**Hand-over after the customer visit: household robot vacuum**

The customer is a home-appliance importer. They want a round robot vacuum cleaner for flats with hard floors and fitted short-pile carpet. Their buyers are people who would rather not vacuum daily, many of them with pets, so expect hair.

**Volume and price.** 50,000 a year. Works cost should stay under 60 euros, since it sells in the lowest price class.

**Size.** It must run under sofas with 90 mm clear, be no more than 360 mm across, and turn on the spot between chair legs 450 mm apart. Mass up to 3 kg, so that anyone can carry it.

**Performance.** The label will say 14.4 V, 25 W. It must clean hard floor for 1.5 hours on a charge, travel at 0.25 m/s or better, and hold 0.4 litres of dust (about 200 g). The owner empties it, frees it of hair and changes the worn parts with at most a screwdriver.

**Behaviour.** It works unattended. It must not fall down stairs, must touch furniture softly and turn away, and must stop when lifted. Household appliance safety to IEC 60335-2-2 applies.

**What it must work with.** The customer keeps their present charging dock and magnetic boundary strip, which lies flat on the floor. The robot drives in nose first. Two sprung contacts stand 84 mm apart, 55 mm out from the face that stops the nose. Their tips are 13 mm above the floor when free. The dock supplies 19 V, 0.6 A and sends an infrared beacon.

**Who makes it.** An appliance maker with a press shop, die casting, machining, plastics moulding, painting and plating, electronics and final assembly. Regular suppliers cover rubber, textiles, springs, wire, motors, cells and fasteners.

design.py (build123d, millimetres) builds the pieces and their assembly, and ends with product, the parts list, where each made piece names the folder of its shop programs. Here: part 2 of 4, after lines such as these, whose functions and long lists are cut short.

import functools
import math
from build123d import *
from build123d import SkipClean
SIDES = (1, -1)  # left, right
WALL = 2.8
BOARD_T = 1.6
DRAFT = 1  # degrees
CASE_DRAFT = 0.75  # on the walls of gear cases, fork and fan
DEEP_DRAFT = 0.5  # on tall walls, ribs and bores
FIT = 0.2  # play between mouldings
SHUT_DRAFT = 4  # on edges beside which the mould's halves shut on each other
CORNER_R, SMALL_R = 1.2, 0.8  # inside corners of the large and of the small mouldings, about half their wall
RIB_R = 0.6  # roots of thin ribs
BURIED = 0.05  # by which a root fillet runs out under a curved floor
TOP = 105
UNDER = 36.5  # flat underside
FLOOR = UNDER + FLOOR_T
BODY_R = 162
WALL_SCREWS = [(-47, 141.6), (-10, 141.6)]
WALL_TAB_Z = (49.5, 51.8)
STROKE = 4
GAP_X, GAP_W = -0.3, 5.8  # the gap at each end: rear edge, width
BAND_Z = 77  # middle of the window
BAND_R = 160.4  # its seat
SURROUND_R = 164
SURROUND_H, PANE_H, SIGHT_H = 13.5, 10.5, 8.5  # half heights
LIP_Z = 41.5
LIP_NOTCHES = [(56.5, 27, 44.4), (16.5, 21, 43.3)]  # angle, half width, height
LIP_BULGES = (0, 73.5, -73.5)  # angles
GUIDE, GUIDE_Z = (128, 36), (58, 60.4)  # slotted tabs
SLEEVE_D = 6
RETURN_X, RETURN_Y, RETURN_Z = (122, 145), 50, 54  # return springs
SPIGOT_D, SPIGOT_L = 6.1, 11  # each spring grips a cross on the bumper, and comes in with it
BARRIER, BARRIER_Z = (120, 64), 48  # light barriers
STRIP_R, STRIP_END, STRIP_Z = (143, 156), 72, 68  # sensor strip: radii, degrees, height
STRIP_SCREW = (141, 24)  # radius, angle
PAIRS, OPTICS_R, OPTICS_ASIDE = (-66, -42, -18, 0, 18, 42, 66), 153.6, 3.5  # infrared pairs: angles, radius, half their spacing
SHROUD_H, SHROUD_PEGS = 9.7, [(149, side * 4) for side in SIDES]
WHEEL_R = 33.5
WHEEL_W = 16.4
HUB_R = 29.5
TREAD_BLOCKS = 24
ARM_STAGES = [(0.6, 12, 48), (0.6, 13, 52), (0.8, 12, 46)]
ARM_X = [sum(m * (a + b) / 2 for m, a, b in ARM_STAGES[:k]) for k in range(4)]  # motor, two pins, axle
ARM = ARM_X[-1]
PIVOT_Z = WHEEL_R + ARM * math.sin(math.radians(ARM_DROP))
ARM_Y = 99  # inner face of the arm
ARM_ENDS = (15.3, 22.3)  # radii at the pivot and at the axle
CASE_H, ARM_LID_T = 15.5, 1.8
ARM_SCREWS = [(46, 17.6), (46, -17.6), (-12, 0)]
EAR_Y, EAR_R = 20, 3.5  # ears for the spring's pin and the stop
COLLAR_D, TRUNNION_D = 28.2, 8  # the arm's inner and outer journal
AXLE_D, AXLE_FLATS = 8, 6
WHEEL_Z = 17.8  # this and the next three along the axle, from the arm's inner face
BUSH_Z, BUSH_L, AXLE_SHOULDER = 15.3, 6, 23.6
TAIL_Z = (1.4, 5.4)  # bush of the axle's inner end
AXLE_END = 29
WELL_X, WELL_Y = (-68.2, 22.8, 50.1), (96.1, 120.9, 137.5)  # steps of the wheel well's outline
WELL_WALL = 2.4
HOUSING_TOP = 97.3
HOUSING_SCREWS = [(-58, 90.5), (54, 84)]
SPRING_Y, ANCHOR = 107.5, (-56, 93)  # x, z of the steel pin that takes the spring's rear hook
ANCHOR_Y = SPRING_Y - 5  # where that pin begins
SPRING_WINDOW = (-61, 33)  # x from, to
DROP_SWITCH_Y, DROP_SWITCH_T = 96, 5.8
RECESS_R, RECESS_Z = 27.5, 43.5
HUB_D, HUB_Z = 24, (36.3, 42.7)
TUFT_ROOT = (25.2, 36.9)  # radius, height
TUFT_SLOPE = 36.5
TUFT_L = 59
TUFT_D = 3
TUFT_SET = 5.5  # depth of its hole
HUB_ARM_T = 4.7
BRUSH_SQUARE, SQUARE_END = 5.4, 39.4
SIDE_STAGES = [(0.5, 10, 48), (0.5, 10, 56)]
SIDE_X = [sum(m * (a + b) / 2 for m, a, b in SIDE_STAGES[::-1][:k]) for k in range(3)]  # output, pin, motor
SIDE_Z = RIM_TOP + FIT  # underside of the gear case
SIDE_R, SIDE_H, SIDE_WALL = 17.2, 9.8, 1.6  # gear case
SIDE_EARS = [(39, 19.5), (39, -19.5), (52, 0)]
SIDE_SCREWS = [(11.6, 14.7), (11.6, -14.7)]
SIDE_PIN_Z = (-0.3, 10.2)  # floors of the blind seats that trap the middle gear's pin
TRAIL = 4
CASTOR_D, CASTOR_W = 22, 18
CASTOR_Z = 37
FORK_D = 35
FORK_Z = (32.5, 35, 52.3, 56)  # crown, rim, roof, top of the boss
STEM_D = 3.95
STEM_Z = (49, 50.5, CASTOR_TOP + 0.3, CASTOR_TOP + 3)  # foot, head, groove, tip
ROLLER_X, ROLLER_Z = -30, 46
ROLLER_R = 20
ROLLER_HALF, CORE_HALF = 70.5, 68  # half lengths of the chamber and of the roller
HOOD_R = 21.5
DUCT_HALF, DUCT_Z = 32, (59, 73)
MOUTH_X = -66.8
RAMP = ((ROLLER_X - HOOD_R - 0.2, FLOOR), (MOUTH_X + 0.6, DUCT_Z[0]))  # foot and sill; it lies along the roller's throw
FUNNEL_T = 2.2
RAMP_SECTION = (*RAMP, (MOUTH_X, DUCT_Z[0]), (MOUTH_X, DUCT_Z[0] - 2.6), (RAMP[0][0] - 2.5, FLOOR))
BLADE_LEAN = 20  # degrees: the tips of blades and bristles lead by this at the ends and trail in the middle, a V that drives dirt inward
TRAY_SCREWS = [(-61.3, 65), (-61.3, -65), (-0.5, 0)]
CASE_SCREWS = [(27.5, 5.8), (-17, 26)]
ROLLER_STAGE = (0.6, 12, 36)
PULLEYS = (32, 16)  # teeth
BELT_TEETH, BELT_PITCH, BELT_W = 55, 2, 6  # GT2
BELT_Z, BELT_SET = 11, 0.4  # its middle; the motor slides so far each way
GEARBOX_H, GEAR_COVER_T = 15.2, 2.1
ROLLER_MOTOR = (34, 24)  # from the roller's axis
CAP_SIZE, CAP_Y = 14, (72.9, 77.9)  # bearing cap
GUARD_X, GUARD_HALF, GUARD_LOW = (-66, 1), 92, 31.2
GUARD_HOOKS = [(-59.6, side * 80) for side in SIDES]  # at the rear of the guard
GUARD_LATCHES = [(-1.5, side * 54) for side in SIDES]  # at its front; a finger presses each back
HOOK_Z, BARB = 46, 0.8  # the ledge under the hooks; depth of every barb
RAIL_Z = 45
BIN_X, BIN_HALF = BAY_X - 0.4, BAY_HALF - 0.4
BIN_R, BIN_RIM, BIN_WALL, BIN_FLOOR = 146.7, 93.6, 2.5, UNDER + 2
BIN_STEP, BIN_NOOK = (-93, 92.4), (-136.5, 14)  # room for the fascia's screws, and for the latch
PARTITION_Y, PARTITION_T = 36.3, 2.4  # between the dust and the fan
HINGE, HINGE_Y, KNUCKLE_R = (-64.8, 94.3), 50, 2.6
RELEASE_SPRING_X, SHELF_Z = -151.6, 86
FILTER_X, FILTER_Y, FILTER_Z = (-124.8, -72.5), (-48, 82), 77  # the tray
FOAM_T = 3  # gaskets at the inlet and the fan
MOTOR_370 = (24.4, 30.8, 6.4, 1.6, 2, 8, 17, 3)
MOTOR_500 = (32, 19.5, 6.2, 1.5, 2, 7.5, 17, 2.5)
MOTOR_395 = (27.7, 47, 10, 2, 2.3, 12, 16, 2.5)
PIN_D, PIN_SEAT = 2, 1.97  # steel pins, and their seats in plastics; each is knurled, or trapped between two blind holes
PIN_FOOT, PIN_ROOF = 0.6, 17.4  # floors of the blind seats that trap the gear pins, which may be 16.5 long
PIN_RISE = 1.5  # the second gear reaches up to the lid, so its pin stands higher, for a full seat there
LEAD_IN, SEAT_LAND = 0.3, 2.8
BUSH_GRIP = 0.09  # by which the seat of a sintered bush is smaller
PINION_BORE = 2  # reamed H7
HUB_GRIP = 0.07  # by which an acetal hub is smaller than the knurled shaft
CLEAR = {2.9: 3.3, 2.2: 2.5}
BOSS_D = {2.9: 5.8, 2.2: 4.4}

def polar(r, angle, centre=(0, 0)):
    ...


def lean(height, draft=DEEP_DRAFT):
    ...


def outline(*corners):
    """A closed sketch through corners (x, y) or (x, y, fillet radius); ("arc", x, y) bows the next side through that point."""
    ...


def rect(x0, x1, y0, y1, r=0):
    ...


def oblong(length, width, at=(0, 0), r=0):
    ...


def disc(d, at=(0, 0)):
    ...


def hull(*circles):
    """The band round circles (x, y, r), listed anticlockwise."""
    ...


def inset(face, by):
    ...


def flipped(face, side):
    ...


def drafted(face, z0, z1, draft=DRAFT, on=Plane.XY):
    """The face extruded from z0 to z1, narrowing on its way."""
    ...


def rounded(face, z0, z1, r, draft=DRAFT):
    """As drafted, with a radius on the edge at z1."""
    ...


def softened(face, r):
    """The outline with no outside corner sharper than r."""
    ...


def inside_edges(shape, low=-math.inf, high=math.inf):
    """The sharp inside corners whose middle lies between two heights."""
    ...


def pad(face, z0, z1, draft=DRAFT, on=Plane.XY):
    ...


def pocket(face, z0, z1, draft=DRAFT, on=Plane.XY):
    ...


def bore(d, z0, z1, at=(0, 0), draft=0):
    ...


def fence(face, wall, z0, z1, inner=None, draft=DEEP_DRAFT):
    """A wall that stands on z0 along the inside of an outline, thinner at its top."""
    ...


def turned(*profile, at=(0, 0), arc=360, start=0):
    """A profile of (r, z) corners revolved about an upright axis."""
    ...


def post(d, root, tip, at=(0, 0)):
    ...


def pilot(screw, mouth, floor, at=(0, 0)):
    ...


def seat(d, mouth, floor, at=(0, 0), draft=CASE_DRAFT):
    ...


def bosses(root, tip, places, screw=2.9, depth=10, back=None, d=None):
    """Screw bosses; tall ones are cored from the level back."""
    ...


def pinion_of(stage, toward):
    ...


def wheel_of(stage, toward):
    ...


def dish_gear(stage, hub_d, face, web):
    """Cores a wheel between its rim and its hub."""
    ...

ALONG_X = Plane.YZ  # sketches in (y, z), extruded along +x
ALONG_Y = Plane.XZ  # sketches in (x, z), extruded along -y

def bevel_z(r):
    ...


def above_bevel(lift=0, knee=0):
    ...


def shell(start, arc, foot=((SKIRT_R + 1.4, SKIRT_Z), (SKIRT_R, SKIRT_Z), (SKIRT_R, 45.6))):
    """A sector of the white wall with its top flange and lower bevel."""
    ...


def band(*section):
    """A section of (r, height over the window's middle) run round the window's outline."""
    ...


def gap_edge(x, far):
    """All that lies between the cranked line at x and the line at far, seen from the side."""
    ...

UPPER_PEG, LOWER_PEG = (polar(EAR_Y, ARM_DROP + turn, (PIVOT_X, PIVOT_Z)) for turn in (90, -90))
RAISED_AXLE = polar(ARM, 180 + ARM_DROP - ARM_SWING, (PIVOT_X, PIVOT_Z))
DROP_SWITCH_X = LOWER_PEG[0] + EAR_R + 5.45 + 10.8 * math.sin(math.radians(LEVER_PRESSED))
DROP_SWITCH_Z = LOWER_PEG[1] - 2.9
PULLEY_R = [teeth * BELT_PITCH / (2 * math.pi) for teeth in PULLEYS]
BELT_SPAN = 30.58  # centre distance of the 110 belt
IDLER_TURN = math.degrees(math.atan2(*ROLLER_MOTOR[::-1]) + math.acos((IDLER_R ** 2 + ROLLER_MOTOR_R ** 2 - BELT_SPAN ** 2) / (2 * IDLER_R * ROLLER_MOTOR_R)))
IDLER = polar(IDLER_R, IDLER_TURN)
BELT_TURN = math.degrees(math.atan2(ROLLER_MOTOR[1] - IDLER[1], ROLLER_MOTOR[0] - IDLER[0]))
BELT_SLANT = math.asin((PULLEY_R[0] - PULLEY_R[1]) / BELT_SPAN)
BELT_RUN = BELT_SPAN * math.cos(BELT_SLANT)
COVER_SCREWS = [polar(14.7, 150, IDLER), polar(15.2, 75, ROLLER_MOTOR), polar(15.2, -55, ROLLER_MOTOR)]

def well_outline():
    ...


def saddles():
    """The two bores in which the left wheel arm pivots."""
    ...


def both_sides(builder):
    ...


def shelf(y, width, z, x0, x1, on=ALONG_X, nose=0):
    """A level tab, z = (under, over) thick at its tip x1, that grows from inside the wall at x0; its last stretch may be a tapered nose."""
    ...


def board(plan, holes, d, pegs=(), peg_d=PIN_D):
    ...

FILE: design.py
STRIP_HOLES = [polar(STRIP_SCREW[0], side * STRIP_SCREW[1]) for side in SIDES]


def strip_outline():
    (inner, outer), (r, angle) = STRIP_R, STRIP_SCREW
    ear = lambda a: [polar(inner, a + 3), polar(r - 3.5, a + 1.5), polar(r - 3.5, a - 1.5), polar(inner, a - 3)]
    return outline(polar(outer, -STRIP_END), ("arc", outer, 0), polar(outer, STRIP_END), polar(inner, STRIP_END), ("arc", *polar(inner, 45)), *ear(angle),
                   ("arc", inner, 0), *ear(-angle), ("arc", *polar(inner, -45)), polar(inner, -STRIP_END))


def make_sensor_strip():
    return board(strip_outline(), STRIP_HOLES, 2.4, [polar(y, angle + 90, polar(x, angle)) for angle in PAIRS for x, y in SHROUD_PEGS])


def make_sensor_shroud():
    """A black hood with one chamber for the emitter and one for the receiver; it reaches to the pane. Two pegs place it, and its foot is bonded to the strip."""
    back, front, half = OPTICS_R - 3.4, BAND_R - 0.4, 2 * OPTICS_ASIDE + 0.7
    with BuildPart() as shroud:
        pad(rect(back, front, -half, half), 0, SHROUD_H)
        pad(rect(SHROUD_PEGS[0][0] - 1.6, back + 0.5, -half + 1, half - 1), 0, 1.3, 0)
        fillet(inside_edges(shroud, 1.3), RIB_R)
        for side in SIDES:
            add(rounded(rect(back + 1.2, front + 2, side * 0.6, side * (half - 1.2), SMALL_R), 0, SHROUD_H - 1.2, RIB_R), mode=Mode.SUBTRACT)
        for at in SHROUD_PEGS:
            add(turned((0, 0), (PIN_D / 2 - 0.1, 0), (PIN_D / 2 - 0.15, -BOARD_T + LEAD_IN), (PIN_D / 2 - 0.15 - LEAD_IN, -BOARD_T), (0, -BOARD_T), at=at))
    return shroud.part


# ---------------------------------------------------------------- bumper

def guide_slot(side):
    return oblong(STROKE + SLEEVE_D + 0.04, SLEEVE_D + 2 * FIT, (GUIDE[0] + STROKE / 2, side * GUIDE[1]), 2.8)


@functools.cache
def make_bumper():
    lip = ((151.4, bevel_z(151.4)), (150.8, LIP_Z), (149.2, LIP_Z), (149.1, 45.6))
    x, y = STRIP_HOLES[0]
    with BuildPart() as tabs:  # on the left; mirrored to the right
        # slotted guide tab
        add(shelf(GUIDE[1], 11.6, (GUIDE_Z[0] + 0.1, GUIDE_Z[1] - 0.1), BODY_R, GUIDE[0] - 6))
        pocket(guide_slot(1), GUIDE_Z[0] - 0.3, GUIDE_Z[1] + 0.3, 0)
        # spring seat and spigot, flag of the light barrier, and ledges of the sensor strip
        add(shelf(RETURN_Y, 9, (RETURN_Z - 0.7, RETURN_Z + 0.7), BODY_R, RETURN_X[1]))
        add(shelf(RETURN_Y, 1.4, (RETURN_Z - 4, RETURN_Z + 4), BODY_R, RETURN_X[1]))
        for across, high in ((SPIGOT_D, 1.1), (1.1, SPIGOT_D)):
            blade = [oblong(min(across, d), min(high, d), (RETURN_Y, RETURN_Z)) for d in (SPIGOT_D, SPIGOT_D - 0.3, SPIGOT_D - 2)]
            add(Solid.make_loft([(ALONG_X.offset(RETURN_X[1] - along) * inset(face, lean(along + 1))).outer_wire()
                                 for face, along in zip(blade, (-1, SPIGOT_L - 3, SPIGOT_L))], ruled=True))
        add(shelf(BARRIER[1], 1.2, (BARRIER_Z + 4.5, BARRIER_Z + 10), BODY_R, BARRIER[0] + 1))
        add(shelf(y, 6, (STRIP_Z - 5.4, STRIP_Z - 0.2), 150, x - 3))
        pad(disc(5, (x, y)), STRIP_Z - 0.4, STRIP_Z, 0)
        pilot(2.2, STRIP_Z, STRIP_Z - 5.8, (x, y))
        add(shelf(128, 5, (STRIP_Z - 1.7, STRIP_Z - 0.2), 100, 78))
    with SkipClean(), BuildPart() as bumper:
        add(shell(-90, 180, lip))
        pocket(gap_edge(GAP_X + GAP_W, -30), -170, 170, 0, ALONG_Y)
        # seat and slot of the window
        add(band((BAND_R - 2.4, 0), (BAND_R - 2.4, SURROUND_H), (BAND_R - 0.3, SURROUND_H + 1.5), (BAND_R - 0.3, 0)))
        add(band((BAND_R, 0), (BAND_R, SURROUND_H - 0.2), (SURROUND_R, SURROUND_H + 1.2), (SURROUND_R, 0)), mode=Mode.SUBTRACT)
        add(band((BAND_R - 4, 0), (BAND_R - 4, SIGHT_H - 0.4), (BAND_R + 1, SIGHT_H + 0.1), (BAND_R + 1, 0)), mode=Mode.SUBTRACT)
        add([turned((150, LIP_Z), (152.4, LIP_Z, 1), (153.6, bevel_z(153.6) + 0.5), (150, 45), arc=9, start=angle - 4.5) for angle in LIP_BULGES])  # over the cliff sensors
        add([drafted(outline((-half - 6, LIP_Z - 1), (half + 6, LIP_Z - 1), (half, top), (-half, top)), 138, 160, 0, ALONG_X.rotated((0, 0, side * angle)))
             for angle, half, top in LIP_NOTCHES for side in SIDES], mode=Mode.SUBTRACT)  # for the side brushes and the dock's contacts
        add(both_sides(tabs))
    return bumper.part


def make_window():
    with BuildPart() as window:
        add(band((BAND_R, 0), (BAND_R, PANE_H), (BAND_R + 2, PANE_H - 0.2), (BAND_R + 2, 0)))
        pad(rect(BAND_R + 0.1, BAND_R + 1.5, -4, 4), BAND_Z + PANE_H - 0.3, BAND_Z + PANE_H, 0)  # land for the gate
    return window.part


def make_window_surround():
    with BuildPart() as surround:
        add(band((BAND_R, PANE_H + 0.1), (BAND_R, SURROUND_H - 0.2), (BAND_R + 1.2, SURROUND_H + 0.1), (SURROUND_R, SURROUND_H - 0.2, 1.6),
                 (SURROUND_R, PANE_H - 0.6, 1),
                 (BAND_R + 2.6, SIGHT_H + 0.1), (BAND_R + 2, SIGHT_H + 0.1), (BAND_R + 2, PANE_H - 0.1)))
        pocket(rect(BAND_R - 1, BAND_R + 1.9, -5, 5), BAND_Z + PANE_H - 0.3, BAND_Z + PANE_H + 0.5, 0)  # over the window's gate
    return surround.part


def make_guide_sleeve():
    r, long = SLEEVE_D / 2, GUIDE_Z[1] - GUIDE_Z[0] + 2.6
    with BuildPart() as sleeve:
        add(turned((1.6, -1.5), (4.3, -1.5), (4.3, 0), (r + 0.03, 0), (r - 0.02, long - 0.3), (r - 0.3, long), (1.65, long)))
    return sleeve.part


def coil(outer, wire, length):
    with BuildPart() as spring:
        pad(disc(outer) - disc(outer - 2 * wire), 0, length, 0)
    return spring.part


BUMPER_SPRING = (7, 0.5, RETURN_X[1] - RETURN_X[0])  # outside diameter, wire, fitted length
RELEASE_SPRING = (5.5, 0.45, TOP - 1.8 - SHELF_Z)
WHEEL_SPRING = (6.5, 1, math.dist(UPPER_PEG, ANCHOR) + PIN_D + 1)


def make_bumper_spring():
    return coil(*BUMPER_SPRING)


def make_release_spring():
    return coil(*RELEASE_SPRING)


def make_wheel_spring():
    outer, wire, length = WHEEL_SPRING
    r = (outer - wire) / 2
    with BuildPart() as spring:
        pad(disc(outer) - disc(outer - 2 * wire), 2 * r - 0.3, length - 2 * r + 0.3, 0)
        for z, way in ((r, 1), (length - r, -1)):  # hooks, open toward +x
            hook = disc(outer, (0, z)) - disc(outer - 2 * wire, (0, z)) - rect(0, outer, z, z + way * outer)
            pad(hook + rect(-r - 0.4, 0.4 - r, z, z + way * r), -wire / 2, wire / 2, 0, ALONG_Y)
        add(drafted(disc(2 * outer), 0, length, 0), mode=Mode.INTERSECT)
    return spring.part


# ---------------------------------------------------------------- wheel arms: x from the pivot to the axle, z outward

def arm_outline():
    return hull((0, 0, ARM_ENDS[0]), (ARM, 0, ARM_ENDS[1]))


def arm_ears(z0, z1):
    for side in SIDES:
        pad(hull((0, side * 12, EAR_R + 2), (0, side * EAR_Y, EAR_R)), z0, z1, 0)


def motor_holes(motor, z0, z1, at=(0, 0), turn=90, slide=0):
    """For the boss and the two screws; they are slots if the motor slides to tension a belt."""
    for d, centre in ((motor[2] + 0.1, at), *((motor[7] + 0.3, polar(motor[6] / 2, angle, at)) for angle in (turn, turn + 180))):
        pocket(hull(*((*polar(way * slide, turn + 90, centre), d / 2) for way in (1, -1))) if slide else disc(d, centre), z0, z1, 0)

def make_arm_case():
    plan = arm_outline()
    with BuildPart() as case:
        pad(plan, 0, CASE_H, CASE_DRAFT)
        add(rounded(inset(plan, 1.6 - lean(CASE_H, CASE_DRAFT)), CASE_H, 1.8, SMALL_R, CASE_DRAFT), mode=Mode.SUBTRACT)
        for side in SIDES:  # the upper ear takes the spring's pin, the lower one works the drop switch
            add(drafted(hull((0, side * 12, EAR_R + 2), (0, side * EAR_Y, EAR_R)), 0, 2.5, 0) - drafted(inset(plan, 1), 0, 2.5, 0))
            post(4.6, 2.5, 4.8, (0, side * EAR_Y))
            seat(PIN_SEAT, 4.8, PIN_FOOT, (0, side * EAR_Y))
        pad(disc(2 * ARM_ENDS[0] - 0.2), 0, -0.5, 0)
        pad(disc(COLLAR_D), -0.5, -4.5, CASE_DRAFT)
        add(rounded(disc(MOTOR_370[0] + 0.4), -4.5, 0, SMALL_R, CASE_DRAFT), mode=Mode.SUBTRACT)
        motor_holes(MOTOR_370, 0, 1.8)
        for x, top, rise in zip(ARM_X[1:3], (3.6, 6), (0, PIN_RISE)):
            post(4.6, 1.8, top, (x, 0))
            seat(PIN_SEAT, top, PIN_FOOT + rise, (x, 0))
        post(12.4, 1.8, TAIL_Z[1], (ARM, 0))
        fillet(inside_edges(case, 1.8, 1.8), RIB_R)
        seat(9 - BUSH_GRIP, TAIL_Z[1], TAIL_Z[0], (ARM, 0))  # sintered bush 6 x 9 x 4
        bosses(1.8, CASE_H, ARM_SCREWS, 2.2, 12)
    return case.part


def make_arm_lid():
    plan, top = inset(arm_outline(), lean(CASE_H, CASE_DRAFT)), CASE_H + ARM_LID_T
    with BuildPart() as lid:
        pad(plan, CASE_H, top)
        arm_ears(CASE_H, top)
        for x, reach in ((-2, 13.1), (30, 16.9)):  # lips that locate it in the case
            for side in SIDES:
                pad(oblong(6, 1.4, (x + 6, side * (reach + 0.3)), 0.5).rotate(Axis((x + 6, side * (reach + 0.3), 0), (0, 0, 1)), side * 6.6), CASE_H, CASE_H - 1.5)
        for at, mouth, rise in (((ARM_X[1], 0), 10.5, 0), ((ARM_X[2], 0), 15.2, PIN_RISE), ((0, EAR_Y), 12.2, 0), ((0, -EAR_Y), 12.2, 0)):
            post(4.6, CASE_H, mouth, at)
            post(4.2, top, PIN_ROOF + rise + 0.8, at)
            seat(PIN_D + 0.05, mouth, PIN_ROOF + rise, at)
        pad(disc(TRUNNION_D + 3), top, WELL_Y[1] - WELL_WALL - ARM_Y, 0)
        pad(disc(TRUNNION_D), top, top + 6.5, DEEP_DRAFT)
        bore(4.4, CASE_H, top + 5, draft=DRAFT)
        post(15.8, top, AXLE_SHOULDER - 0.3, (ARM, 0))
        seat(12 - BUSH_GRIP, CASE_H, BUSH_Z + BUSH_L, (ARM, 0), 2 * DRAFT)  # sintered bush 8 x 12 x 6, pressed from inside against a lip
        bore(AXLE_D + 1, CASE_H, AXLE_SHOULDER, (ARM, 0))
        for at in ARM_SCREWS:
            bore(CLEAR[2.2], CASE_H, top, at)
    return lid.part


def brass_pinion(stage, length):
    """It is pressed on, chamfer first, until the ram meets the shaft's end."""
    with BuildPart() as pinion:
        pad(pinion_of(stage, 0), 0, length, 0)
        bore(PINION_BORE, 0, length)
        pocket(disc(PINION_BORE + 2 * LEAD_IN), length, length - LEAD_IN, 45)
    return pinion.part


WHEEL_PINION_L, BRUSH_PINION_L = 5.8, 5.3


def make_wheel_pinion():
    return brass_pinion(ARM_STAGES[0], WHEEL_PINION_L)


def make_brush_pinion():
    return brass_pinion(SIDE_STAGES[0], BRUSH_PINION_L)


def make_first_gear():
    with BuildPart() as gear:
        pad(wheel_of(ARM_STAGES[0], 180), 2.5, 5.5, 0)
        pad(pinion_of(ARM_STAGES[1], 0), 5.5, 10.3, 0)
        bore(23.4, 2.5, 3.8, draft=10)  # over the seat of its pin
        bore(PIN_D + 0.1, 2.5, 10.3)
    return gear.part


def make_second_gear():
    with BuildPart() as gear:
        pad(wheel_of(ARM_STAGES[1], 180), 6.2, 10, 0)
        pad(pinion_of(ARM_STAGES[2], 0), 10, 15, 0)
        dish_gear(ARM_STAGES[1], 5, 6.2, 8)
        bore(PIN_D + 0.1, 6.2, 15)
    return gear.part


def axle_section(d, flats):
    x = math.sqrt(d ** 2 - flats ** 2) / 2
    return outline((x, -flats / 2), ("arc", d / 2, 0), (x, flats / 2), (-x, flats / 2), ("arc", -d / 2, 0), (-x, -flats / 2))


def make_axle_gear():
    shoulder = AXLE_SHOULDER
    with BuildPart() as gear:
        pad(wheel_of(ARM_STAGES[2], 180), 10.6, 15, 0)
        dish_gear(ARM_STAGES[2], 8, 10.6, 12.8)
        pad(disc(7.4), 10.6, TAIL_Z[1] + FIT, DEEP_DRAFT)
        pad(disc(5.96), TAIL_Z[1] + FIT, TAIL_Z[0] + 0.4, DEEP_DRAFT)
        pad(disc(11), 15, BUSH_Z - 0.1, 0)
        pad(disc(AXLE_D - 0.04), 15, shoulder, DEEP_DRAFT)
        pad(axle_section(AXLE_D - 0.3, AXLE_FLATS), shoulder, AXLE_END, DEEP_DRAFT)
        pilot(2.9, AXLE_END, AXLE_END - 9)
        bore(3.6, TAIL_Z[0], AXLE_END - 10.5, draft=DEEP_DRAFT)
    return gear.part


def hub_rim():
    return turned((0, 0), (HUB_R + 0.3, 0), (HUB_R, WHEEL_W), (0, WHEEL_W))


def make_wheel_hub():
    socket, floor = AXLE_SHOULDER - WHEEL_Z, AXLE_END - WHEEL_Z
    with BuildPart() as hub:
        add(hub_rim())
        bore(2 * HUB_R - 3.4, 0, WHEEL_W - 2, draft=DRAFT)
        for angle in range(0, 180, 60):
            pad(oblong(2 * HUB_R - 2, 1.2).rotate(Axis.Z, angle), WHEEL_W - 2, socket + 1.5, DEEP_DRAFT)
        post(11.8, WHEEL_W - 2, socket)
        fillet(inside_edges(hub, socket + 2), RIB_R)
        pocket(axle_section(AXLE_D - 0.2, AXLE_FLATS + 0.1), socket, floor, DEEP_DRAFT)
        pocket(oblong(7.2, 2.4, r=1), floor - 0.5, floor + 0.5, 0)  # clears the axle's gate
        bore(CLEAR[2.9], floor, floor + 2)
        bore(8.4, WHEEL_W, floor + 2, draft=3)
    return hub.part


def make_tyre():
    with BuildPart() as tyre:
        add(turned((HUB_R + 0.3, 0), (WHEEL_R - 0.8, 0), (WHEEL_R - 0.1, 1), (WHEEL_R, WHEEL_W / 2), (WHEEL_R - 0.1, WHEEL_W - 1), (WHEEL_R - 0.8, WHEEL_W),
                   (HUB_R, WHEEL_W)))
        for row, face in enumerate((0, WHEEL_W)):  # two staggered rows of blocks
            groove = drafted(outline((WHEEL_R - 1.5, -1.4), (WHEEL_R + 1, -1.9), (WHEEL_R + 1, 1.9), (WHEEL_R - 1.5, 1.4)), face, WHEEL_W / 2 + (row - 0.5) * 0.6)
            with PolarLocations(0, TREAD_BLOCKS, row * 180 / TREAD_BLOCKS):
                add(groove, mode=Mode.SUBTRACT)
    return tyre.part


def anchor_hole():
    """The pin is pushed in through the wider part, up to the blind end."""
    return drafted(disc(3.2, ANCHOR), -WELL_Y[0], -ANCHOR_Y, DRAFT, ALONG_Y) + drafted(disc(PIN_SEAT, ANCHOR), -ANCHOR_Y, -ANCHOR_Y - 10, 0, ALONG_Y)


@functools.cache
def make_left_wheel_housing():
    plan, roof = inset(well_outline(), lean(PIVOT_Z - UNDER)), HOUSING_TOP - 2.1
    ear = lambda at, root, r=4: pad(hull((*at, r), (*root, 3)), PIVOT_Z, PIVOT_Z + WALL, 0)
    with BuildPart() as housing:
        add(rounded(plan, PIVOT_Z, HOUSING_TOP, 2.2))
        for (x, y), root in zip(HOUSING_SCREWS, ((-58, WELL_Y[0] + 1), (49, WELL_Y[0] + 3))):
            ear((x, y), root, 4.4)
            pad(disc(8.6, (x, y)), PIVOT_Z, PIVOT_Z - 2, 2)  # a socket over the chassis's boss locates it
            seat(BOSS_D[2.9] + 0.3, PIVOT_Z - 2, PIVOT_Z, (x, y))
            bore(CLEAR[2.9], PIVOT_Z, PIVOT_Z + WALL, (x, y))
        for x, y in WALL_SCREWS:
            ear((x, y), (x, WELL_Y[2] - 1))
        bosses(PIVOT_Z + 1, WALL_TAB_Z[1], WALL_SCREWS, depth=9.5, back=PIVOT_Z + WALL)
        add(rounded(softened(inset(plan, 1.8), 1.5), PIVOT_Z, roof, 1), mode=Mode.SUBTRACT)
        add(saddles(), mode=Mode.SUBTRACT)
        pad(rect(RAISED_AXLE[0] - 1, RAISED_AXLE[0] + 1, WELL_Y[0] + 1.5, ARM_Y + 3), roof, RAISED_AXLE[1] + ARM_ENDS[1], DEEP_DRAFT)  # the arm's upper stop
        # the spring is hooked through this window, over the steel pin at its end
        pocket(rect(ANCHOR[0] + 3, SPRING_WINDOW[1], SPRING_Y - 4, SPRING_Y + 4, 1), HOUSING_TOP, roof, 0)
        pocket(rect(SPRING_WINDOW[0], ANCHOR[0] + 5, SPRING_Y - 2, SPRING_Y + 2, 1), HOUSING_TOP, roof, 0)
        for y0, y1 in ((WELL_Y[0] + 1.6, SPRING_Y - 2), (SPRING_Y + 2, SPRING_Y + 6.4)):
            pad(rect(ANCHOR[0] - 2.9, ANCHOR[0] + 2.9, y0, y1), roof, ANCHOR[1] - 2.9)
        add(anchor_hole(), mode=Mode.SUBTRACT)
        post(3, PIVOT_Z, DROP_SWITCH_Z + DROP_SWITCH_T + 0.1, (DROP_SWITCH_X - 2.1, DROP_SWITCH_Y - 4))  # keeps the drop switch on its pegs
    return housing.part


def make_right_wheel_housing():
    return mirror(make_left_wheel_housing(), Plane.XZ)


# ---------------------------------------------------------------- side brushes: x from the brush to its motor

def side_outline():
    return hull((0, 0, SIDE_R), (SIDE_X[2], 0, SIDE_R))


def make_brush_case():
    plan = side_outline()
    with BuildPart() as case:
        add(rounded(plan, SIDE_H, 0, SIDE_WALL))
        for x, y in SIDE_EARS:
            pad(hull((x, y, 3.6), (SIDE_X[2] + (x - SIDE_X[2]) * 0.7, y * 0.7, 5)), SIDE_H - 2, SIDE_H, 0)
            bore(CLEAR[2.9], 0, SIDE_H, (x, y))
        add(rounded(inset(plan, SIDE_WALL), SIDE_H, SIDE_WALL, SMALL_R), mode=Mode.SUBTRACT)
        pad(disc(12), 0, RECESS_Z - SIDE_Z)  # pilot in the chassis
        pad(disc(11), SIDE_WALL, 2, 0)
        bore(AXLE_D + 0.25, 2, RECESS_Z - SIDE_Z, draft=DEEP_DRAFT)
        pad(disc(4.4, (SIDE_X[1], 0)), SIDE_WALL, 2, 0)
        pad(disc(4.4, (SIDE_X[1], 0)), 0, SIDE_PIN_Z[0] - 0.8)
        seat(PIN_SEAT, 2, SIDE_PIN_Z[0], (SIDE_X[1], 0))
        bosses(SIDE_WALL, SIDE_H, SIDE_SCREWS, 2.2, 8)
    return case.part


def make_brush_lid():
    top = SIDE_H + SIDE_WALL
    with BuildPart() as lid:
        pad(side_outline(), SIDE_H, top)
        add(turned((SIDE_R - 3, SIDE_H), (SIDE_R - 1.7, SIDE_H), (SIDE_R - 1.85, SIDE_H - 1.5), (SIDE_R - 2.9, SIDE_H - 1.5), at=(SIDE_X[2], 0), arc=180,
                   start=-90))  # locating lip
        post(6.2, SIDE_H, 6.6)
        bore(3.2, 6.6, 10.1)
        pad(disc(4.4, (SIDE_X[1], 0)), SIDE_H, 8, 0)
        seat(PIN_D + 0.05, 8, SIDE_PIN_Z[1], (SIDE_X[1], 0))
        motor_holes(MOTOR_500, SIDE_H, top, (SIDE_X[2], 0))
        for at in SIDE_SCREWS:
            bore(CLEAR[2.2], SIDE_H, top, at)
    return lid.part


def make_brush_middle_gear():
    with BuildPart() as gear:
        pad(pinion_of(SIDE_STAGES[1], 180), 2.2, 6.2, 0)
        pad(wheel_of(SIDE_STAGES[0], 0), 6.2, 8.7, 0)
        dish_gear(SIDE_STAGES[0], PIN_D / 2, 8.7, 7.8)  # without a hub: the boss of the lid lies in the dish
        bore(PIN_D + 0.1, 2.2, 8.7)
    return gear.part


def make_brush_gear():
    shoulder, end = HUB_Z[1] - SIDE_Z, SQUARE_END - SIDE_Z
    with BuildPart() as gear:
        pad(wheel_of(SIDE_STAGES[1], 0), 2.2, 5.6, 0)
        dish_gear(SIDE_STAGES[1], 6, 5.6, 4)
        pad(disc(5.6), 5.6, 6.4, 0)
        pad(disc(3), 6.4, 9.3, 0)
        pad(disc(AXLE_D), 2.2, shoulder, DEEP_DRAFT)
        pad(oblong(BRUSH_SQUARE, BRUSH_SQUARE, r=0.8), shoulder, end, DEEP_DRAFT)
        pilot(2.2, end, 4)
    return gear.part


def tuft_place(k):
    """z runs down the tuft from the mouth of its hole."""
    return Rot(0, 0, 120 * k) * Pos(TUFT_ROOT[0], 0, TUFT_ROOT[1]) * Rot(0, 90 + TUFT_SLOPE, 0)


def hub_arm_plan():
    return drafted(outline((9, -4.8), (28, -3.2), (28, 3.2), (9, 4.8)), 34, HUB_Z[1], SHUT_DRAFT)


def make_brush_hub(drilled=True):
    (low, top), r = HUB_Z, HUB_D / 2
    upper, lower = (polar(HUB_ARM_T / 2, way * 90 - TUFT_SLOPE, TUFT_ROOT) for way in (1, -1))
    arm = outline((r - 1.5, top), (upper[0] - (top - upper[1]) / math.tan(math.radians(TUFT_SLOPE)), top, 8), upper, lower,
                  (lower[0] - (39.8 - lower[1]) / math.tan(math.radians(TUFT_SLOPE)), 39.8, 4), (r - 1.5, 39.4))
    with BuildPart() as hub:
        add(turned((0, low), (5, low), ("arc", 9, low + 0.9), (r, low + 3), (r - 0.1, top), (0, top)))
        add(turned((5.4, top), (r - 1.7, top), (r - 1.9, low + 3.8), (5.6, low + 2.2)), mode=Mode.SUBTRACT)
        with PolarLocations(0, 3):
            add(drafted(arm, -5, 5, 0, ALONG_Y) & hub_arm_plan())
        pocket(oblong(BRUSH_SQUARE + 0.1, BRUSH_SQUARE + 0.1, r=0.8), top, SQUARE_END, DEEP_DRAFT)
        bore(CLEAR[2.2], low, SQUARE_END)
        bore(4.8, low, SQUARE_END - 1.2)
        for k in range(3 * drilled):
            pocket(disc(TUFT_D), 1, -TUFT_SET, 0, Plane(tuft_place(k)))
    return hub.part


def make_tuft():
    with BuildPart() as tuft:
        pad(disc(TUFT_D + 0.08), -TUFT_SET, 0.5, 0)
        for ring, count in enumerate((1, 6, 12)):
            for k in range(count):
                x, y = polar(ring * 0.62, 360 * k / count + 15 * ring)
                tip = Vector(1.3 * x, 3.7 * y, TUFT_L - k % 3)
                add(Solid.make_cone(0.26, 0.42, (tip - Vector(x, y, 0)).length, Plane((x, y, 0), z_dir=tip - Vector(x, y, 0))))
    return tuft.part


def make_felt_washer():
    with BuildPart() as washer:
        pad(disc(15) - disc(AXLE_D), 0, RECESS_Z - HUB_Z[1], 0)
    return washer.part


# ---------------------------------------------------------------- castor

def make_castor_fork():
    (low, rim, roof, top), r = FORK_Z, FORK_D / 2
    half, ends = CASTOR_W / 2 + 0.6, CASTOR_D / 2 + 0.7
    room = outline((-TRAIL - ends + 2.8, -half), (-TRAIL + ends, -half, 3), (-TRAIL + ends, half, 3), (-TRAIL - ends + 2.8, half), ("arc", -TRAIL - ends, 0))
    with BuildPart() as fork:
        add(turned((0, low), (9, low), ("arc", 14, low + 0.9), (r, rim), (r - 0.3, roof), (0, roof)))
        pocket(outline((9.6, -12.3), ("arc", r - 1.9, 0), (9.6, 12.3)), roof, rim + 1, CASE_DRAFT)
        for side in SIDES:
            pocket(flipped(outline((7.5, half + 1.9), (7.5, 13.6), ("arc", 0, r - 1.9), (-9, 12.7), (-9, half + 1.9)), side), roof, CASTOR_Z + 2.2, CASE_DRAFT)
            pocket(flipped(outline((7.1, half + 2.2), (7.1, 13.4), (-1.6, r - 2.4), (-1.6, half + 2.2)), side), CASTOR_Z + 2.2, rim + 0.2)  # deeper beside the axle
        pocket(room, low, STEM_Z[1], CASE_DRAFT)
        add(turned((0, roof), (4.2, roof), (4.1, top - 1.2), (2.9, top), (0, top)))  # its narrow end bears on the lower bush
        seat(STEM_D - 0.08, STEM_Z[1], top)
        pocket(disc(PIN_SEAT, (-TRAIL, CASTOR_Z)), -r, r, 0, ALONG_Y)
    return fork.part


def make_castor_roller():
    r, half = CASTOR_D / 2, CASTOR_W / 2
    with BuildPart() as roller:
        add(turned((PIN_D / 2 + 0.22, -half), (r - 3, -half), ("arc", r, 0), (r - 3, half), (PIN_D / 2 + 0.22, half), (PIN_D / 2 + 0.1, 0)))
        for way in (1, -1):
            add(turned((2.5, way * half), (r - 4, way * half), (r - 4.15, way), (2.65, way)), mode=Mode.SUBTRACT)
    return roller.part


STEM_HEAD_D, GROOVE_D, GROOVE_W = 7, 3.2, 0.7  # for a retaining washer DIN 6799 3.2


def make_castor_stem():
    (low, head, groove, top), r = STEM_Z, STEM_D / 2
    with BuildPart() as stem:
        add(turned((0, low), (STEM_HEAD_D / 2, low, 0.3), (STEM_HEAD_D / 2, head), (r, head), (r, groove), (GROOVE_D / 2, groove), (GROOVE_D / 2, groove + GROOVE_W),
                   (r, groove + GROOVE_W), (r, top - 0.4), (r - 0.4, top), (0, top)))
    return stem.part


# ---------------------------------------------------------------- roller unit

def hood_section(r, foot):
    return outline((ROLLER_X - r - foot, FLOOR), (ROLLER_X + r + foot, FLOOR), (ROLLER_X + r, ROLLER_Z), ("arc", ROLLER_X, ROLLER_Z + r), (ROLLER_X - r, ROLLER_Z))


def duct_section(grown=0):
    return rect(-DUCT_HALF - grown, DUCT_HALF + grown, DUCT_Z[0] - grown, DUCT_Z[1] + grown, 2 + grown)


RAMP_L = math.dist(*RAMP)
RAMP_WAY = Vector(RAMP[1][0] - RAMP[0][0], 0, RAMP[1][1] - RAMP[0][1]) / RAMP_L
RAMP_PLANE = Plane((RAMP[0][0], 0, RAMP[0][1]), RAMP_WAY, (RAMP_WAY.Z, 0, -RAMP_WAY.X))  # x up the ramp, z into the funnel


def funnel_sides(grown):
    """All that lies between the shoulders, which close in from the roller's length to the mouth."""
    wide, narrow, up = ROLLER_HALF - 1, DUCT_HALF + grown, grown * 0.9
    half = [(-20, wide), (up + grown * 0.9, wide), (RAMP_L + up * 0.6, narrow), (60, narrow)]
    return drafted(outline(*((s, -y) for s, y in half), *half[::-1]), -5, 30, DRAFT, RAMP_PLANE)


def funnel(grown=0):
    """The room between the ramp and a roof that curves back to the mouth."""
    (foot, sill), top = RAMP, DUCT_Z[1] + grown
    lip, bow = polar(HOOD_R + 0.5, 128, (ROLLER_X, ROLLER_Z)), (-52 + grown * 0.5, top - 3 - grown * 0.15)
    under = [(MOUTH_X, sill[1]), sill, foot] if grown else [(MOUTH_X - 1, top), (MOUTH_X - 1, FLOOR - 1), (foot[0], FLOOR - 1)]
    side = outline(*under, (ROLLER_X, FLOOR), (lip[0] + grown * 1.4, lip[1] + grown * 0.4), ("arc", *bow), (-62, top), *[(MOUTH_X, top)] * bool(grown))
    return drafted(side, -80, 80, 0, ALONG_Y) & funnel_sides(grown)


def make_roller_tray():
    cap = CAP_SIZE / 2 + 0.15
    with BuildPart() as tray:
        pad(hood_section(HOOD_R + 2, -0.15), ROLLER_HALF, -ROLLER_HALF - 2.3, 0, ALONG_Y)
        pocket(outline((ROLLER_HALF + 2.2, ROLLER_Z), (ROLLER_HALF + 2.1, FLOOR - 1), (90, FLOOR - 1), (90, 80), (ROLLER_HALF + 1.8, 80)), -60, 0, 0, ALONG_X)
        # seat of the bearing cap, flanges for the gear case, ears and funnel
        root = ROLLER_HALF + 2.2 - BURIED  # the holder's flanks flare into the end wall
        flank = [(cap + 3.2, ROLLER_HALF), (cap + 3.2, root), (cap + 2, root, SMALL_R), (cap + 2, CAP_Y[1] + 2.2, 1)]
        holder = outline(*((ROLLER_X + x, *rest) for x, *rest in flank), *((ROLLER_X - x, *rest) for x, *rest in flank[::-1]))
        pad(holder, ROLLER_Z, ROLLER_Z + cap + 2)
        pad(holder, ROLLER_Z, FLOOR)
        y, z = root - 0.1, ROLLER_Z + cap + 2 - BURIED  # and so does its roof
        pad(outline((y - 1, z - 1), (y + 1.2, z - 1), (y + 1.2, z), (y, z, SMALL_R), (y, z + 1.2), (y - 1, z + 1.2)), ROLLER_X - cap - 1.8, ROLLER_X + cap + 1.8, 0, ALONG_X)
        pad(rect(ROLLER_X, ROLLER_X + 31.5, -ROLLER_HALF - 1, -ROLLER_HALF + 2.3), ROLLER_Z, ROLLER_Z + 9, DEEP_DRAFT)
        x, y = CASE_SCREWS[1]
        pad(rect(ROLLER_X + x - 4, ROLLER_X + x + 6, -ROLLER_HALF - 1, -ROLLER_HALF + 2.48), ROLLER_Z, ROLLER_Z + y + 4, DEEP_DRAFT)
        pocket(rect(-80, 20, -ROLLER_HALF - 2, -ROLLER_HALF), FLOOR, 80, 0)
        for x, y in TRAY_SCREWS:
            pad(hull((x, y, 4), (x + math.copysign(10, ROLLER_X - x), y, 5)), ROLLER_Z, ROLLER_Z + WALL, 0)
            bore(CLEAR[2.9], ROLLER_Z, ROLLER_Z + WALL, (x, y))
        fillet(inside_edges(tray, ROLLER_Z + WALL, ROLLER_Z + WALL).filter_by(Axis.Y), SMALL_R)
        add(funnel(FUNNEL_T))
        heel = (RAMP[0][0] + (ROLLER_Z - FLOOR) * RAMP_WAY.X / RAMP_WAY.Z, ROLLER_Z)  # fills the nook under the rear ears
        add(drafted(outline(RAMP[0], (RAMP[0][0], ROLLER_Z), heel), -80, 80, 0, ALONG_Y) & drafted(rect(-70, -40, 1 - ROLLER_HALF, ROLLER_HALF - 1), ROLLER_Z, FLOOR))
        add(drafted(hood_section(HOOD_R, 0.15), ROLLER_HALF, -ROLLER_HALF - 1, 0, ALONG_Y)
            & drafted(rect(-80, 20, -80, ROLLER_HALF + 0.1), FLOOR, 80, DEEP_DRAFT), mode=Mode.SUBTRACT)
        for y in (0, ROLLER_HALF):  # where the hood meets the funnel's roof, and its end wall
            fillet(inside_edges(tray).sort_by_distance((ROLLER_X, y, ROLLER_Z + HOOD_R))[0], SMALL_R)
        add(funnel(), mode=Mode.SUBTRACT)
        fillet(inside_edges(tray, ROLLER_Z + HOOD_R - 1).filter_by(lambda edge: edge.length > 15), SMALL_R)
        add(drafted(rect(-1, 16, -80, 80), 0, -4, 0, RAMP_PLANE) & funnel_sides(FUNNEL_T + FIT), mode=Mode.SUBTRACT)  # room for the ramp
        pocket(rect(ROLLER_X - cap - 0.1, ROLLER_X + cap + 0.1, CAP_Y[0] - 0.2, CAP_Y[1] + 0.25), FLOOR, ROLLER_Z + CAP_SIZE / 2, DEEP_DRAFT)
        for side in SIDES:  # round reliefs clear the cap's edges
            for y in (CAP_Y[0] + 0.25, CAP_Y[1] - 0.2):
                bore(2 * SMALL_R + 0.2, FLOOR, ROLLER_Z + CAP_SIZE / 2, (ROLLER_X + side * (cap - 0.35), y), DEEP_DRAFT)
        pocket(oblong(8, 8, (ROLLER_X, ROLLER_HALF)), FLOOR, ROLLER_Z + 4, DEEP_DRAFT)
        pocket(oblong(3.4, 1.6, (ROLLER_X, CAP_Y[1])), FLOOR, ROLLER_Z + 2, DEEP_DRAFT)  # clears the cap's gate
        for x, y in CASE_SCREWS:
            pocket(disc(CLEAR[2.9], (ROLLER_X + x, ROLLER_Z + y)), ROLLER_HALF, ROLLER_HALF - 2.4, 0, ALONG_Y)
    return tray.part


def make_duct_ramp():
    """The floor of the funnel, cemented under the tray; its upper end is the mouth's sill."""
    with BuildPart() as ramp:
        pad(outline(*RAMP_SECTION), -80, 80, 0, ALONG_Y)
        add(funnel_sides(FUNNEL_T), mode=Mode.INTERSECT)
    return ramp.part


def gearbox_outline():
    return hull((0, 0, 13.2), (*ROLLER_MOTOR, 14), (*IDLER, 13.5))


GEAR_BUSH_Z = (0.8, 3.8)


def make_roller_gear_case():
    r, (x, y) = HOOD_R + 2, CASE_SCREWS[1]
    with BuildPart() as case:
        pad(outline((-r, FLOOR - ROLLER_Z, 2), (31.5, FLOOR - ROLLER_Z, 2), (31.5, 12), polar(r, 40), (0, r), (x + 4, y + 4, 3), (x - 4, y + 4, 3), (-r, 8)), 0, 2, 0)
        pad(inset(gearbox_outline(), 1), 0, 2, 0)
        add(fence(gearbox_outline(), 1.5, 0, GEARBOX_H, draft=CASE_DRAFT))
        pad(disc(17), 2, GEAR_BUSH_Z[1] - 0.1, 0)
        seat(13 - BUSH_GRIP, GEAR_BUSH_Z[1] - 0.1, GEAR_BUSH_Z[0])  # sintered bush 10 x 13 x 3, between the gear and a lip that also keeps hair out
        bore(10.5, 0, 1)
        pad(disc(5, IDLER), 2, 3.4, 0)
        seat(PIN_SEAT, 3.4, PIN_FOOT, IDLER)
        motor_holes(MOTOR_395, 0, 2, ROLLER_MOTOR, BELT_TURN + 90, BELT_SET)
        bosses(0, GEARBOX_H, COVER_SCREWS, 2.2, 8)
        for at in CASE_SCREWS:
            post(BOSS_D[2.9], 2, 9, at)
            pilot(2.9, 0, 7.8, at)
    return case.part


def make_roller_gear_cover():
    top = GEARBOX_H + GEAR_COVER_T
    with BuildPart() as cover:
        pad(inset(gearbox_outline(), lean(GEARBOX_H, CASE_DRAFT)), GEARBOX_H, top, 0)
        for at in COVER_SCREWS:
            pad(disc(5.4, at), GEARBOX_H, top, 0)
            bore(CLEAR[2.2], GEARBOX_H, top, at)
        add(turned((11.2, GEARBOX_H), (12.5, GEARBOX_H), (12.4, GEARBOX_H - 1.5), (11.3, GEARBOX_H - 1.5), at=ROLLER_MOTOR, arc=150, start=-50))  # locating lip
        post(11.4, top, GEARBOX_H + 5)
        seat(8 - BUSH_GRIP, GEARBOX_H, GEARBOX_H + 4)  # sintered bush 4 x 8 x 4, against a lip
        bore(5, GEARBOX_H, GEARBOX_H + 5)
        pad(disc(5, IDLER), GEARBOX_H, GEARBOX_H - 0.6, 0)
        post(4.2, top, PIN_ROOF + 0.8, IDLER)
        seat(PIN_D + 0.05, GEARBOX_H - 0.6, PIN_ROOF, IDLER)
    return cover.part


ROLLER_SQUARE, ROLLER_TURN = 5.5, 45


def make_roller_gear():
    with BuildPart() as gear:
        pad(disc(9.94), 4, 0.2, DEEP_DRAFT)
        pad(wheel_of(ROLLER_STAGE, IDLER_TURN), 4, 7.4, 0)
        dish_gear(ROLLER_STAGE, 10.5, 7.4, 6)
        pad(disc(5.6), 7.4, GEARBOX_H - 0.2, DEEP_DRAFT)
        pad(disc(3.96), GEARBOX_H - 0.2, GEARBOX_H + 3.8, DEEP_DRAFT)
        pocket(oblong(ROLLER_SQUARE + 2 * FIT, ROLLER_SQUARE + 2 * FIT, r=0.8).rotate(Axis.Z, ROLLER_TURN), 0.2, 5.4, DEEP_DRAFT)
        bore(2, 5.4, GEARBOX_H - 1.5, draft=DEEP_DRAFT)
    return gear.part


BELT_TOOTH = [(-0.68, 0), (-0.48, 0.47), (-0.22, 0.71), (0.22, 0.71), (0.48, 0.47), (0.68, 0)]  # GT2: along the belt, depth
BELT_LAND, BELT_BACK = 0.254, 0.376


def belt_point(s, h):
    """s along the loop, clockwise from the top of the large pulley; h outside the pitch line."""
    (r1, r2), a = PULLEY_R, BELT_SLANT
    if s < BELT_RUN:
        return (r1 + h) * math.sin(a) + s * math.cos(a), (r1 + h) * math.cos(a) - s * math.sin(a)
    s -= BELT_RUN
    if s < r2 * (math.pi - 2 * a):
        return polar(r2 + h, 90 - math.degrees(a + s / r2), (BELT_SPAN, 0))
    s -= r2 * (math.pi - 2 * a)
    if s < BELT_RUN:
        return BELT_SPAN + (r2 + h) * math.sin(a) - s * math.cos(a), -(r2 + h) * math.cos(a) - s * math.sin(a)
    return polar(r1 + h, math.degrees(a - (s - BELT_RUN) / r1) - 90)


def make_belt():
    inside = [belt_point((k + 0.5) * BELT_PITCH + u, -BELT_LAND - depth) for k in range(BELT_TEETH) for u, depth in BELT_TOOTH]
    with BuildPart() as belt:
        pad(hull((0, 0, PULLEY_R[0] + BELT_BACK), (BELT_SPAN, 0, PULLEY_R[1] + BELT_BACK)) - outline(*inside), -BELT_W / 2, BELT_W / 2, 0)
    return belt.part


def pulley_section(k):
    """A GT2 pulley whose grooves take the belt's teeth as it lies."""
    r, teeth = PULLEY_R[k], PULLEYS[k]
    first = BELT_TURN + 90 - math.degrees(BELT_SLANT + (BELT_PITCH / 2 - k * BELT_RUN) / r)
    groove = [(-0.74, 0.02), (-0.54, 0.52), (-0.25, 0.78), (0.25, 0.78), (0.54, 0.52), (0.74, 0.02)]
    return outline(*(polar(r - BELT_LAND - depth, first + 360 * n / teeth + math.degrees(u / r)) for n in range(teeth) for u, depth in groove))


def make_pulley_gear():
    low, top = BELT_Z - BELT_W / 2 - 0.3, BELT_Z + BELT_W / 2 + 0.4
    with BuildPart() as gear:
        pad(pinion_of(ROLLER_STAGE, IDLER_TURN + 180), 3.7, low, 0)
        pad(pulley_section(0), low, top, 0)
        add(turned((2.6, top), (7.5, top), (7.3, low + 2), (2.8, low + 2)), mode=Mode.SUBTRACT)
        bore(PIN_D + 0.1, 3.7, top)
    return gear.part


def make_motor_pulley():
    low = BELT_Z - BELT_W / 2 - 0.3
    with BuildPart() as pulley:
        pad(disc(6.4), low - 1, 4.5, DRAFT)
        pad(disc(13), low - 1, low, 0)
        pad(pulley_section(1), low, BELT_Z + BELT_W / 2 + 0.4, 0)
        seat(MOTOR_395[4] - HUB_GRIP, 4.5, MOTOR_395[5])  # blind: it is pressed home on the shaft's end
    return pulley.part


def core_section():
    """A square tube with a T-slot on each side."""
    side = [(4.4, -4.4), (4.4, -3.3), (8, -3.3, 0.4), (8, -0.9), (6.8, -0.9), (6.8, -2.1), (4.5, -2.1), (4.5, 2.1), (6.8, 2.1), (6.8, 0.9), (8, 0.9),
            (8, 3.3, 0.4), (4.4, 3.3)]
    turn = lambda c, k: (*polar(math.hypot(*c[:2]), math.degrees(math.atan2(c[1], c[0])) + 90 * k), *c[2:])
    return outline(*(turn(c, k) for k in range(4) for c in side)) - oblong(6, 6, r=0.5)


def make_roller_core():
    with BuildPart() as core:
        pad(core_section(), -CORE_HALF, CORE_HALF, 0)
    return core.part


def blade_lean(z):
    return BLADE_LEAN * (1 - 2 * abs(z) / CORE_HALF)


def fin_section(z, half_root=0.8, half_tip=0.5):
    """The blade beyond its slot, at z along the roller."""
    x, y = polar(ROLLER_R - 0.05, blade_lean(z))
    return Pos(0, 0, z) * outline((8.2, -half_root), (x, y - half_tip), (x, y + half_tip), (8.2, half_root))


def make_roller_blade():
    # its foot is straight, to slide into the core; only the fin forms the V
    end = CORE_HALF - 0.2
    with BuildPart() as blade:
        pad(outline((4.6, -2), (6.7, -2), (6.7, -0.8), (8.2, -0.8), (8.2, 0.8), (6.7, 0.8), (6.7, 2), (4.6, 2)), -end, end, 0)
        add(Solid.make_loft([fin_section(end * k / 4).outer_wire() for k in range(-4, 5)], ruled=True))
    return blade.part


def make_bristle_strip():
    with BuildPart() as strip:
        pad(rect(4.6, 6.7, -2, 2), -CORE_HALF + 0.2, CORE_HALF - 0.2, 0)
        for z in range(-64, 65, 4):
            neck, tip = Vector(8.2, 0, z), Vector(*polar(ROLLER_R - 0.15, blade_lean(z)), z)
            add(Solid.make_loft([Wire.make_circle(r, Plane(at, z_dir=way)) for r, at, way in (
                (0.75, (6.7, 0, z), (1, 0, 0)), (0.8, neck, (1, 0, 0)), (1.5, tip, (*polar(1, blade_lean(z)), 0)))], ruled=True))
    return strip.part


def roller_end():
    """A flange against hair, on a hollow plug that is pressed into the core."""
    pad(disc(26), 0, 1.6, 0)
    pad(oblong(6.06, 6.06, r=0.7), 0, -3, 0)
    pad(oblong(6, 6, r=0.7), -3, -9)


def make_roller_drive_end():
    with BuildPart() as end:
        roller_end()
        square = oblong(ROLLER_SQUARE, ROLLER_SQUARE, r=0.9)
        pad(square, 1.6, 4.9, 0)
        pad(square, 4.9, 7.3, 10)  # lets the roller swing out of the gear's socket
        bore(3, -9, 5.8, draft=DEEP_DRAFT)
    return end.part


def make_roller_idle_end():
    with BuildPart() as end:
        roller_end()
        pad(disc(6.6), 1.6, CAP_Y[0] - CORE_HALF - 0.3, 0)
        bore(3.05, 5, -1.4, draft=DEEP_DRAFT)  # blind: the pin is trapped between here and the cap
        bore(3, -9, -3, draft=DEEP_DRAFT)
    return end.part


def make_bearing_cap():
    deep = CAP_Y[1] - CAP_Y[0]
    with BuildPart() as cap:
        pad(oblong(CAP_SIZE, CAP_SIZE, r=2), 0, deep, DEEP_DRAFT)
        add(turned((4.3, 0), (5.7, 0), (5.6, deep - 1.5), (4.4, deep - 1.5)), mode=Mode.SUBTRACT)
        seat(6 - BUSH_GRIP, 0, 4)  # sintered bush 3 x 6 x 4
    return cap.part


SCRAPER_X, SCRAPER_Z = -48.8, 34.2


HAIRPIN_W, HAIRPIN_BARB_W, HOOK_BARB_W = 10.7, 9, 6  # at the level of the guard's underside

def guard_clip(section, x, y, width, draft=DEEP_DRAFT):
    side = outline(*((x + u, *rest) for u, *rest in section))
    add(drafted(side, -y - 6, -y + 6, 0, ALONG_Y) & drafted(oblong(12, width, (x, y)), GUARD_LOW, HOOK_Z + 6, draft))


def make_roller_guard():
    (x0, x1), low = GUARD_X, GUARD_LOW
    outside = outline((x0, UNDER), (x0, 35.6), (-50, 32.2, 30), (-42, low, 30), (-16, low, 30), (x1, 35.6), (x1, UNDER))
    inside = outline((x0 + 5, UNDER), (-54, SCRAPER_Z), (-46, SCRAPER_Z), (-41, low + 1.4), (-17, low + 1.4), (x1 - 4, UNDER))
    with BuildPart() as guard:
        add(drafted(outside, -GUARD_HALF - 1, GUARD_HALF + 1, 0, ALONG_Y) & drafted(rect(x0 - 0.1, x1 + 0.1, -GUARD_HALF, GUARD_HALF, 4), UNDER, low, 3))
        add(drafted(inside, -GUARD_HALF, GUARD_HALF, 0, ALONG_Y) & drafted(rect(x0 - 5, x1 + 5, -GUARD_HALF + 1.8, GUARD_HALF - 1.8), UNDER, low, 3),
            mode=Mode.SUBTRACT)
        pocket(rect(SCRAPER_X, ROLLER_X + 16.5, -ROLLER_HALF + 0.5, ROLLER_HALF - 0.5, 1), UNDER, low, 0)
        pad(oblong(10, 1.8, (ROLLER_X, sum(CAP_Y) / 2)), low + 1, ROLLER_Z - CAP_SIZE / 2 - 0.1)  # traps the bearing cap
        for x, y in GUARD_HOOKS:  # square on the holding side; they come out when the guard is swung down
            finger = [(0.05, 35.2), (0.15, HOOK_Z + 2.5), (0.4, HOOK_Z + 3), (1.3, HOOK_Z + 3), (1.55, 35.2)]
            barb = [(0.5, HOOK_Z + 0.1), (0.5, HOOK_Z + 2.9), (-BARB - 0.03, HOOK_Z + 0.7), (-BARB - 0.05, HOOK_Z + 0.1)]
            for section, width in ((finger, 8.2), (barb, HOOK_BARB_W)):
                guard_clip(section, x, y, width)
            pocket(oblong(1.8, 7.6, (x - 0.7, y)), low, UNDER + 0.05, DEEP_DRAFT)  # the mould reaches the barb through here
        for x, y in GUARD_LATCHES:  # a hairpin spring; its free leg has a square barb and ends in a finger tab
            pocket(rect(x - 2, x + 4, y - 6, y + 6), low, UNDER + 0.05, DEEP_DRAFT)
            hairpin = [(-3.4, 33.9), (-2, 34.2), (-1.8, 49, 1), (1.4, 49, 1), (1.6, 32.5), (2.9, 32.5), (2.7, 50.3, 2.2), (-3.1, 50.3, 2.2)]
            barb = [(2.2, FLOOR + 0.1), (3 + BARB, FLOOR + 0.1), (2.98 + BARB, FLOOR + 0.7), (2.2, FLOOR + 4.5)]
            for section, width in ((hairpin, HAIRPIN_W), (barb, HAIRPIN_BARB_W)):
                guard_clip(section, x, y, width, SHUT_DRAFT)
    return guard.part


def scraper_section():
    x, z = SCRAPER_X, SCRAPER_Z
    return outline((x - 4.5, z), (x, z), (x, GUARD_LOW), (x + 2.3, 26.2), (x + 3.2, 26.6), (x + 1.2, GUARD_LOW + 0.3), (x + 1.2, z + 1.2), (x - 4.5, z + 1.2))


def make_scraper():
    with BuildPart() as scraper:
        pad(scraper_section(), -CORE_HALF, CORE_HALF, 0)
    return scraper.part


def make_inlet_gasket():
    with BuildPart() as gasket:
        pad(duct_section(3) - duct_section(), 0, FOAM_T, 0)
    return gasket.part


# ---------------------------------------------------------------- dust bin

def bin_outline(less=0, corner=0):
    """Stepped in at the rear corners for the fascia's screws, and in the middle for the latch."""
    on_arc = lambda y: (-math.sqrt((BIN_R - less) ** 2 - y ** 2), y)
    x, y = BIN_STEP[0] + less, BIN_STEP[1] - less
    left = [(BIN_X - less, BIN_HALF - less, corner), (x, BIN_HALF - less), (x, y, 2 + less), on_arc(y), ("arc", *on_arc(50)), on_arc(BIN_NOOK[1] + less),
            (BIN_NOOK[0] + less, BIN_NOOK[1] + less, 2 + less)]
    return outline(*left, *((*c[:2], -c[2]) if c[0] == "arc" else (c[0], -c[1], *c[2:]) for c in left[::-1]))


def filter_outline():
    (x0, x1), (y0, y1) = FILTER_X, FILTER_Y
    return outline((x0, y0, 3), (x1, y0, 3), (x1, y1, 3), (x0 + 10, y1, 4), (x0, y1 - 16, 4))


def hinge_lug(root_z, y0, y1):
    """A knuckle on the lid's hinge line, still to be drafted along x."""
    (x, z), r = HINGE, KNUCKLE_R
    side = outline((BIN_X - 1.5, root_z[0]), (x, z - r + 0.05), ("arc", x + r, z), (x, z + r - 0.05), (BIN_X - 1.5, root_z[1]))
    return drafted(side, -y0 + 1, -y1 - 1, 0, ALONG_Y)


def bin_chamber(side):
    """The room for the fan on the left of the partition, or for the dust on its right; it steps in over the rail."""
    spread, ledge = lean(BIN_RIM - UNDER), RAIL_Z + 2.05
    near = PARTITION_Y + side * (PARTITION_T / 2 - spread)
    upper, lower = (softened((bin_outline(BIN_WALL - spread) & rect(-170, 0, near, side * far)).face(), 2) for far in (120, BIN_HALF - 5 + spread))
    room = (drafted(lower, BIN_RIM, UNDER, DEEP_DRAFT) & above_bevel(BIN_FLOOR - UNDER, 6)).solid()
    floor, walls = ([edge for face in faces for edge in face.edges()] for faces in room.faces().group_by(lambda face: face.bounding_box().max.Z > ledge))
    return room.fillet(CORNER_R, [edge for edge in floor if edge in walls]) + rounded(upper, BIN_RIM, ledge, CORNER_R, DEEP_DRAFT)
